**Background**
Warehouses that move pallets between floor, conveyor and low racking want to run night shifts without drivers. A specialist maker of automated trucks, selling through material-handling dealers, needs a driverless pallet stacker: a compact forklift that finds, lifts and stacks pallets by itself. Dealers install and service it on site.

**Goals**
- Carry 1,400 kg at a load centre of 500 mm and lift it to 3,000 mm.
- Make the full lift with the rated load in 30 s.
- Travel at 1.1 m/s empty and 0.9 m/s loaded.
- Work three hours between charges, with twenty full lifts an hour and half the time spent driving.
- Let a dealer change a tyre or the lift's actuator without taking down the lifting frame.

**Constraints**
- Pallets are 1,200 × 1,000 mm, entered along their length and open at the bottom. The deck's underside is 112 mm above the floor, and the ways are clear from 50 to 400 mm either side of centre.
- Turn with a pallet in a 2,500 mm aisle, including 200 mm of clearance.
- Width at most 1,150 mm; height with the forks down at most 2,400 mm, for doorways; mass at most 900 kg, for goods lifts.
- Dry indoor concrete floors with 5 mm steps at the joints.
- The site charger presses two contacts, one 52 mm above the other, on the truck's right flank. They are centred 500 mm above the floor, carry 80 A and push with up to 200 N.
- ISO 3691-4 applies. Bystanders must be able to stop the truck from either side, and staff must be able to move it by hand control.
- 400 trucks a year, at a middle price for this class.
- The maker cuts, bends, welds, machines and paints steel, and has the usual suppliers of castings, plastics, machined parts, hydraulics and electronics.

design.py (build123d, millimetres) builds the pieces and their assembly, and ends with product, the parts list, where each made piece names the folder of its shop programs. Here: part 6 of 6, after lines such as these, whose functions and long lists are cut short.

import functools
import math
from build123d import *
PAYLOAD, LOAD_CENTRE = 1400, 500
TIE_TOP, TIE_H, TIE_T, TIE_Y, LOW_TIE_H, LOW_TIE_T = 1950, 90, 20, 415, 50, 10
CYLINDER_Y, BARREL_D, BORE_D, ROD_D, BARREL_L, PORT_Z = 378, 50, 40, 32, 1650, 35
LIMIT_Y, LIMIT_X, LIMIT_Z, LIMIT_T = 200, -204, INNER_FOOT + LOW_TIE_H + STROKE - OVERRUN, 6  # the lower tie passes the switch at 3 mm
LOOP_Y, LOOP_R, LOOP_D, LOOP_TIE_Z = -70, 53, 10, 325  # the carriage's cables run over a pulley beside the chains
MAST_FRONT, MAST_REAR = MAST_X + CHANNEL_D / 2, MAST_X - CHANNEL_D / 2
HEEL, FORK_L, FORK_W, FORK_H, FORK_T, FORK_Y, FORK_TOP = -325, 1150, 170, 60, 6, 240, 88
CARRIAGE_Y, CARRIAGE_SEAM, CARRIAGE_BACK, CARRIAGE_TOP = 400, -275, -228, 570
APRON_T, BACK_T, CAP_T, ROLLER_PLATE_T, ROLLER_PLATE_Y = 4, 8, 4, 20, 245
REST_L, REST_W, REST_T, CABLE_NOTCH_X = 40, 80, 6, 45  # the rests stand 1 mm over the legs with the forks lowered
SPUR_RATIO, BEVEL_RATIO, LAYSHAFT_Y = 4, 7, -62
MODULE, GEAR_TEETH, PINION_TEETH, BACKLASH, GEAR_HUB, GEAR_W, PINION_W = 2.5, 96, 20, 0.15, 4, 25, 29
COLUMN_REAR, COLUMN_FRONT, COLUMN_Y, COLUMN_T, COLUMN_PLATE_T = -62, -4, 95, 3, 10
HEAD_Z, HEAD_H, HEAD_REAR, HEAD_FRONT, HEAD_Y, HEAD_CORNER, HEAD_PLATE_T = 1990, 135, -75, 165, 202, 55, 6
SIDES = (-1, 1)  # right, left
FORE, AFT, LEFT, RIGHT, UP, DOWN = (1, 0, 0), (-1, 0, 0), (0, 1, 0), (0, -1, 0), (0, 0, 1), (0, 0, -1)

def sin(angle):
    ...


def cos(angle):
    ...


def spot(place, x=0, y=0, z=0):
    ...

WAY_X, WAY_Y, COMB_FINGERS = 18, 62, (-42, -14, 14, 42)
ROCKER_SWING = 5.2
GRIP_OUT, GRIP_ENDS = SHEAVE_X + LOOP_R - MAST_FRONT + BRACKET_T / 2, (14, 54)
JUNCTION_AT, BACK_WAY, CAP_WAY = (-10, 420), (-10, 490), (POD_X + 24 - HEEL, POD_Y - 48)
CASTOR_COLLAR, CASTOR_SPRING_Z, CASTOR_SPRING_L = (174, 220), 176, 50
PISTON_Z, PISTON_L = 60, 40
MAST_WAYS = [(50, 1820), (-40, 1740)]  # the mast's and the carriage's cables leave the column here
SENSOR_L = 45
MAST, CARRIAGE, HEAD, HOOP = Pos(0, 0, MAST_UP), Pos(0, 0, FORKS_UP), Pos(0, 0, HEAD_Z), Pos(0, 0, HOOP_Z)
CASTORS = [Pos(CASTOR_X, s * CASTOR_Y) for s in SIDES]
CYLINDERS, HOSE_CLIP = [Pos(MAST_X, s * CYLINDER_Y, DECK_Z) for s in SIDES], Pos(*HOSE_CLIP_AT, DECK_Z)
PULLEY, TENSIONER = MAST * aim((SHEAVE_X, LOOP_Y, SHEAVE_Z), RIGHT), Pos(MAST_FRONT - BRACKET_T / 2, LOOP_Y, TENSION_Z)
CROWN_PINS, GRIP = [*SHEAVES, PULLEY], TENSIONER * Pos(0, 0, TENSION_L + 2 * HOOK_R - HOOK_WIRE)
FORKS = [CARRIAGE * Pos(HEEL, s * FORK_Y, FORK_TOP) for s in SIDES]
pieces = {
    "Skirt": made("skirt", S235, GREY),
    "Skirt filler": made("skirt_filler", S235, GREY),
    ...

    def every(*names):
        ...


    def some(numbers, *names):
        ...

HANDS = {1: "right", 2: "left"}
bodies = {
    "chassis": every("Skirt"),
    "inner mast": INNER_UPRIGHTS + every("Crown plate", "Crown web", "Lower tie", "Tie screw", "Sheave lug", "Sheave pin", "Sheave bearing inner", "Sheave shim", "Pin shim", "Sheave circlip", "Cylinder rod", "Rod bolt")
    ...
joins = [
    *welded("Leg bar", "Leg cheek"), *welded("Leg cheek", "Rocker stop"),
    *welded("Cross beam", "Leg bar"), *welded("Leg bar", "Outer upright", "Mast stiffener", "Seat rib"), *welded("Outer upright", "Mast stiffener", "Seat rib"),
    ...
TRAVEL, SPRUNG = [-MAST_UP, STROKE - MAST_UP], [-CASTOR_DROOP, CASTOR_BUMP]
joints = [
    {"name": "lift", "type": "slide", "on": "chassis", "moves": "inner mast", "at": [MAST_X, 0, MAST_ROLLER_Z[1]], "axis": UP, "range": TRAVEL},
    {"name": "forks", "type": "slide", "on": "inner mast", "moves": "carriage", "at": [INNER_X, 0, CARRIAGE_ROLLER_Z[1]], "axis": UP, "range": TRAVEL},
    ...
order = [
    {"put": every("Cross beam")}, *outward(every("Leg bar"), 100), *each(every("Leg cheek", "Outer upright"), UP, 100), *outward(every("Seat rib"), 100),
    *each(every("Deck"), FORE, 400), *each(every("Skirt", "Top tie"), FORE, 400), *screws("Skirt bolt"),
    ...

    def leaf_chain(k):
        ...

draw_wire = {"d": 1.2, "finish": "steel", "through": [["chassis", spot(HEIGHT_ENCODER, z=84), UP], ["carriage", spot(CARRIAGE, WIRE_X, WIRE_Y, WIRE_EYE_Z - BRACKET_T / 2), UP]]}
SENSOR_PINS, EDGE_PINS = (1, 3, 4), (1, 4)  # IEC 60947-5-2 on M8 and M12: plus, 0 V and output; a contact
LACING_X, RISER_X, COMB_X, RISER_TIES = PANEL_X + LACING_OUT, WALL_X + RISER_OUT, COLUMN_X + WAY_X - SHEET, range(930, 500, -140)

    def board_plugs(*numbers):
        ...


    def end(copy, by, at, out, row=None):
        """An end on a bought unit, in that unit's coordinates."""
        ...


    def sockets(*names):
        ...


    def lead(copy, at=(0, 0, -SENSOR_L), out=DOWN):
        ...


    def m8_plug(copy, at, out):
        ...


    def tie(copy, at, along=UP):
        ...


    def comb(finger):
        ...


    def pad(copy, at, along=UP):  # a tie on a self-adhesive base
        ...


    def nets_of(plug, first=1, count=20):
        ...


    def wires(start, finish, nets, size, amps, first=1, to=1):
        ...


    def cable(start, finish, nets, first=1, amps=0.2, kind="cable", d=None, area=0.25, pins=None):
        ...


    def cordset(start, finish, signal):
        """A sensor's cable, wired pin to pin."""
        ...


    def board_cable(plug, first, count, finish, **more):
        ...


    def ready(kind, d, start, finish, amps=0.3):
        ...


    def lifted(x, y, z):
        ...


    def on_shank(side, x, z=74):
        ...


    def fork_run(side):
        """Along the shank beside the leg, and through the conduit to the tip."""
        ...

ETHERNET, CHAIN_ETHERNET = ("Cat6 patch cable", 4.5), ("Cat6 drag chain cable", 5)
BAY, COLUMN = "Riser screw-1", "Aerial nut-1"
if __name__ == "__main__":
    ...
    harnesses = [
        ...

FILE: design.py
        {
            "name": "Head", "after": COLUMN,
            "ends": {
                **board_plugs(10), **sockets("net3", "net4", "net5"),
                "camera": end("Navigation camera-1", "RJ45", (0, -38, 22), RIGHT, FORE), "radio": end("Radio-1", "RJ45", (0, -39, 19), RIGHT, FORE), "depth": end("Depth camera-1", "M12 8", (0, 0, -8), DOWN),
                "sonar": end("Sonar-1", "M12 4", (0, 0, -SENSOR_L), DOWN), "spot": m8_plug("Spot body-1", (0, 0, -26), DOWN), "overhead": m8_plug("Overhead scanner-1", (-27, 0, 12), AFT),
                **{f"lamp{k}": m8_plug(f"Green lamp-{k}", (0, 0, -26), DOWN) for k in HANDS},
            },
            "holds": {"shelf": comb(2), "plate": tie("Tie comb-2", [COMB_X - 7, COMB_FINGERS[2], HEAD_Z + 14])},
            "runs": [
                ["J10", 56, "shelf"], ["net3", 335, [45, 215, 1192], [20, 80, 1180], "shelf"], ["net4", 330, [45, 215, 1212], [20, 80, 1190], "shelf"], ["net5", 325, [45, 215, 1232], [20, 80, 1200], "shelf"],
                {"via": ["shelf", 756, "plate"], "cover": "braid"},
                ["plate", 205, [-45, -30, 2060], [-35, -85, 2090], "camera"], ["plate", 175, [0, 0, 2042], [60, -15, 2022], "radio"],
                ["plate", 225, [0, -15, 2040], [45, -42, 2025], [52, -45, 1990], "spot"],
                ["plate", 365, [0, 45, 2044], [45, 80, 2040], [66, 134, 2022], [70, 141, 1988], [60, 178, 1966], [42, 222, 1980], "overhead"],
                # These four lie in loops, so that the shell lifts 150 mm for a hand to unplug them
                ["plate", 290, [-12, 35, 2055], [25, 68, 2050], [52, 40, 2030], [72, 8, 2028], "depth"], ["plate", 290, [-20, -10, 2058], [-25, -50, 2025], [-25, -78, 2025], [20, -74, 2050], "sonar"],
                ["plate", 320, [-50, -20, 2045], [-55, -85, 2012], [-52, -115, 2055], [-25, -105, 2095], [8, -112, 2088], "lamp1"],
                ["plate", 305, [-48, 40, 2045], [-55, 90, 2012], [-52, 118, 2055], [-25, 105, 2095], [8, 112, 2088], "lamp2"],
            ],
            "cables": [
                *[board_cable("J10", *share, pins=SENSOR_PINS) for share in ((1, 2, "lamp1"), (3, 2, "lamp2"), (5, 2, "spot"), (7, 3, "sonar"), (10, 3, "overhead"))],
                ready(*ETHERNET, "net3", "camera"), ready(*ETHERNET, "net4", "radio"), ready(*ETHERNET, "net5", "depth"),
            ],
        },
        {
            "name": "Right aerial", "after": COLUMN, "ends": {"a": end("Radio-1", "SMA", (10, -22, 30), UP), "b": end("Aerial-2", "SMA", (0, 0, 18), UP)},
            "runs": [["a", 275, [70, 10, 2080], [45, -90, 2075], "b"]], "cables": [ready("RG316 coax", 2.5, "a", "b", 0.1)],
        },
        {
            "name": "Left aerial", "after": COLUMN, "ends": {"a": end("Radio-1", "SMA", (10, 22, 30), UP), "b": end("Aerial-1", "SMA", (0, 0, 18), UP)},
            "runs": [["a", 160, [60, 118, 2075], "b"]], "cables": [ready("RG316 coax", 2.5, "a", "b", 0.1)],
        },
        {
            "name": "Console", "after": COLUMN,
            "ends": {
                **board_plugs(11), **sockets("pc_screen", "pc_service", "safety_keys"),
                "screen": end("Screen case-1", "USB-C", (-50, -60, -16), RIGHT, FORE), "service": end("Service socket-1", "USB-B", (0, 0, -22), DOWN, FORE),
                **{f"key{k + 1}": {**end(copy, "ferrule", (0, 0, -28), DOWN, FORE), "pitch": 5} for k, copy in enumerate(every("Key switch", "Push button", "Power button"))},
            },
            "holds": {"shelf": comb(1), "window": {"at": [-2, 0, 1450], "along": FORE}},
            "runs": [
                ["J11", 60, "shelf"], ["pc_screen", 235, [25, -130, 1195], [-15, -45, 1212], "shelf"], ["pc_service", 290, [45, -150, 1185], [-10, -45, 1200], "shelf"],
                {"via": ["safety_keys", 225, [12, 110, 1238], [-25, 5, 1222], "shelf"], "cover": "braid"},
                {"via": ["shelf", 220, [-42, -5, 1400], "window"], "cover": "braid"},
                ["window", 120, "key1"], ["window", 90, "key2"], ["window", 90, "key3"], ["window", 120, "key4"], ["window", 115, "key5"], ["window", 105, [30, -25, 1420], "screen"], ["window", 130, "service"],
            ],
            "wires": [
                *[wire for pin, key in ((1, "key2"), (3, "key3"), (5, "key5")) for wire in wires("J11", key, nets_of("J11", pin, 2), "AWG24", 0.05, pin)],
                *wires("safety_keys", "key1", ["AUTO1", "AUTO2", "MANUAL1", "MANUAL2"], "AWG24", 0.05), *wires("safety_keys", "key4", ["RESET1", "RESET2"], "AWG24", 0.05, 5),
            ],
            "cables": [ready("USB cable", 4, "pc_screen", "screen", 1.5), ready("USB cable", 4, "pc_service", "service")],
        },
        {
            "name": "Mast", "after": "Side scanner screw-1",
            "ends": {**board_plugs(8), "limit": lead("Limit switch-1"), "scanner": lead("Side scanner-1", (0, -30, -30), RIGHT)},
            "holds": {
                "shelf": comb(3), "beam": pad("Top tie-1", [MAST_FRONT + 12, 125, TIE_TOP - TIE_H - 4], LEFT),
                "face": pad("Top tie-1", [MAST_FRONT + TIE_T + 2, 270, TIE_TOP - 50], LEFT),
                "high": tie("Limit bracket-1", [LIMIT_X + LIMIT_T + 2, LIMIT_Y, LIMIT_Z + 220]), "low": tie("Limit bracket-1", [LIMIT_X + LIMIT_T + 2, LIMIT_Y, LIMIT_Z + 90]),
            },
            "runs": [
                ["J8", 59, "shelf", 686, [-22, 40, 1740], [-36, 46, 1790], [COLUMN_REAR, *MAST_WAYS[0]], [-80, 75, 1840], "beam"], ["beam", 170, [-66, 195, 1858], "face", 170, [-20, 305, 1912], "scanner"],
                ["beam", 202, [-92, 190, 1850], [-160, LIMIT_Y, 1850], "high", 135, "low", 135, [-139, LIMIT_Y, LIMIT_Z + 30], "limit"],
            ],
            "cables": [board_cable("J8", 1, 3, "limit"), board_cable("J8", 4, 3, "scanner")],
        },
        {
            "name": "Carriage", "after": COLUMN,
            "ends": {
                **{name: {**plug, "fitted_in_place": True} for name, plug in sockets("safety_forks", "net2").items()},
                "box": lead("Junction box-1", (0, 30, 10), LEFT), "camera": {**end("Pallet camera-1", "RJ45", (-48, -26, 22), RIGHT, FORE), "after": "Pallet camera screw-1"},
            },
            "holds": {
                "shelf": comb(0),
                "grip": {"by": "Cable grip-1", "at": spot(GRIP, GRIP_OUT, 0, sum(GRIP_ENDS) / 2), "along": UP},
                "tongue": tie("Carriage back-1", lifted(CARRIAGE_BACK + LOOP_D / 2, LOOP_Y, LOOP_TIE_Z), DOWN), "inside": pad("Carriage back-1", lifted(CARRIAGE_BACK - BACK_T - 4, -26, 390)),
            },
            "runs": [
                ["safety_forks", 300, [35, 140, 1220], [30, 60, 1210], [-15, -25, 1212], "shelf"], ["net2", 395, [50, 215, 1172], [35, 90, 1170], [-20, -15, 1205], "shelf"],
                ["shelf", 695, [-25, -40, 1690], [COLUMN_REAR, *MAST_WAYS[1]], [-112, -45, 1755], [-120, -62, 1805], "grip"],
                {"via": ["grip", 1854, *[spot(PULLEY, LOOP_R * cos(a), LOOP_R * sin(a)) for a in range(0, 181, 30)], "tongue"], "cover": "braid"},
                ["tongue", 190, lifted(-232, -57, 280), lifted(-244, -28, 300), "inside"], ["inside", 175, lifted(-258, -14, 470), lifted(CARRIAGE_BACK - BACK_T, *BACK_WAY), "box"],
                ["inside", 420, lifted(-270, 20, 470), lifted(-278, 95, 515), lifted(-281, 120, 568), "camera"],
            ],
            "cables": [cable("safety_forks", "box", ["PULSED", "GND", "TIP_R", "TIP_L", "PALLET"], kind="drag chain cable"), ready(*CHAIN_ETHERNET, "net2", "camera")],
        },
        *[{
            "name": f"Fork sensor {k}", "after": "Junction screw-1",
            "ends": {"box": {**m8_plug("Junction box-1", (18 * side, -30, 10), RIGHT), "fitted_in_place": True}, "tip": {**end(f"Tip sensor-{k}", "M12 4", (0, 0, -SENSOR_L), DOWN), "keyed": "numbered sleeve"}},
            "holds": {"heel": pad(f"Fork shank-{k + 1}", on_shank(side, CABLE_NOTCH_X, 135), DOWN), "under": pad(f"Fork shank-{k + 1}", on_shank(side, -50), AFT)},
            "runs": [
                {"via": ["box", 395, *[lifted(x, side * y, z) for x, y, z in ((-222, 30, 270), (-270, 120, 250), (-275, 170, 250), (-280, 196, 210))], "heel"], "cover": "sleeve"},
                ["heel", 147, on_shank(side, CABLE_NOTCH_X, FORK_TOP), on_shank(side, 25), "under"], ["under", 1031, *fork_run(side), "tip"],
            ],
            "cables": [cordset("box", "tip", net)],
        } for k, side, net in ((1, -1, "TIP_R"), (2, 1, "TIP_L"))],
        {
            "name": "Pallet switch", "after": "Junction screw-1", "ends": {"a": m8_plug("Junction box-1", (0, -30, 10), RIGHT), "b": lead("Pallet switch-1")},
            "runs": [["a", 285, lifted(-220, -5, 150), "b"]], "cables": [cable("b", "a", ["PULSED", "GND", "PALLET"], amps=0.05, pins=SENSOR_PINS)],
        },
    ]

    product = {
        "name": "Driverless pallet stacker",
        "yearly": 400,
        "pieces": pieces,
        "bodies": bodies,
        "joins": joins,
        "joints": joints,
        "stops": [
            {"joint": "lift", "at": TRAVEL[0], "between": ["Cylinder rod-1", "Cylinder barrel-1"]},
            {"joint": "lift", "at": TRAVEL[1], "between": ["Cylinder rod-1", "Cylinder barrel-1"]},
            *[{"joint": f"{hand} rocker", "at": -side * ROCKER_SWING, "between": [f"Rocker plate-{2 * k - 1}", f"Rocker stop-{4 * k - 3 + n}"]} for k, hand in HANDS.items() for n, side in enumerate(SIDES)],
            *[{"joint": f"{hand} castor plunger", "at": at, "between": some([k], "Castor plunger", "Castor mount")} for k, hand in HANDS.items() for at in SPRUNG],
        ],
        "springs": [
            {"copy": f"Castor spring-{k}", "from": ["chassis", spot(CASTORS[k - 1], z=CASTOR_SPRING_Z + CASTOR_SPRING_L)], "to": [f"{hand} castor plunger", spot(CASTORS[k - 1], z=CASTOR_SPRING_Z)]}
            for k, hand in HANDS.items()
        ],

        "couples": [
            {"follows": "forks", "drive": "lift", "ratio": 1, "cable": True},  # two leaf chains; the sheaves and guide rollers turn with the lift too
            {"follows": "steering pinion", "drive": "steering", "ratio": -GEAR_TEETH / PINION_TEETH, "between": ["Steering pinion-1", "Steering gear-1"]},
            {"follows": "layshaft", "drive": "traction", "ratio": BEVEL_RATIO, "between": ["Gearbox layshaft-1", "Gearbox output-1"], "unit": True},
            {"follows": "traction rotor", "drive": "layshaft", "ratio": -SPUR_RATIO, "between": ["Gearbox input-1", "Gearbox layshaft-1"], "unit": True},
        ],
        "drives": [
            {"joint": "traction", "by": ["Motor stator-1", "Motor rotor-1"], "rated": 165, "peak": 400, "speed": 648, "brake": True},  # 6.3 N m x 28 x 0.94 up to 1 m/s; 1.3 m/s empty
            {"joint": "steering", "by": ["Steering motor-1", "Steering shaft-1"], "rated": 200, "peak": 400, "speed": 75},  # 1.27 N m x 240, held under the reducer's rating
            {"joint": "lift", "by": ["Cylinder barrel-1", "Cylinder rod-1"], "rated": 35000, "peak": 40000, "speed": 88, "brake": True},  # two 40 mm bores at 140 and 160 bar; 58 mm/s loaded; the brake is a check valve
        ],
        "tools": [{"on": "Fork-1", "at": spot(CARRIAGE, HEEL - LOAD_CENTRE, 0, FORK_TOP), "payload_kg": PAYLOAD}],
        "rolls": {
            "along": FORE,
            "wheels": [["traction", "Drive tyre-1"], *[[f"load roller {k}", f"Load roller-{k}"] for k in range(1, 5)], *[[f"{hand} castor wheel", f"Castor wheel-{k}"] for k, hand in HANDS.items()]],
            "driven_by": "traction",
        },
        "cables": [leaf_chain(0), leaf_chain(1), draw_wire],
        "harnesses": harnesses,
        "order": order,
        "show": [
            {"move": {"traction": -300}, "seconds": 2},
            {"move": {"lift": 800}, "seconds": 1.8},
            {"move": {"lift": 0}, "seconds": 1.3},
            {"move": {"traction": 0}, "seconds": 1},
            {"move": {"steering": 90}, "seconds": 0.6},
            {"move": {"steering": 0}, "light": True, "seconds": 0.6},
        ],
        "carries": [{"on": every("Fork"), "newtons": round(9.81 * PAYLOAD)}],
        "spec": {
            "size": [None, 1008, 2150], "volts": 24,
            "grams": 680000,
            "loads": [{"on": f"Fork-{k}", "newtons": round(9.81 * PAYLOAD / 2), "way": DOWN, "at": spot(FORKS[k - 1], -LOAD_CENTRE, 50)} for k in HANDS] + [{"in": copy, "bar": 160} for copy in every("Cylinder barrel")],
            "flows": [{"of": "oil", "bar": 160, "in": spot(p, BARREL_D / 2 - 2, 0, PORT_Z), "out": spot(p, z=PISTON_Z - 4), "bore": 5} for p in CYLINDERS],
        },
    }
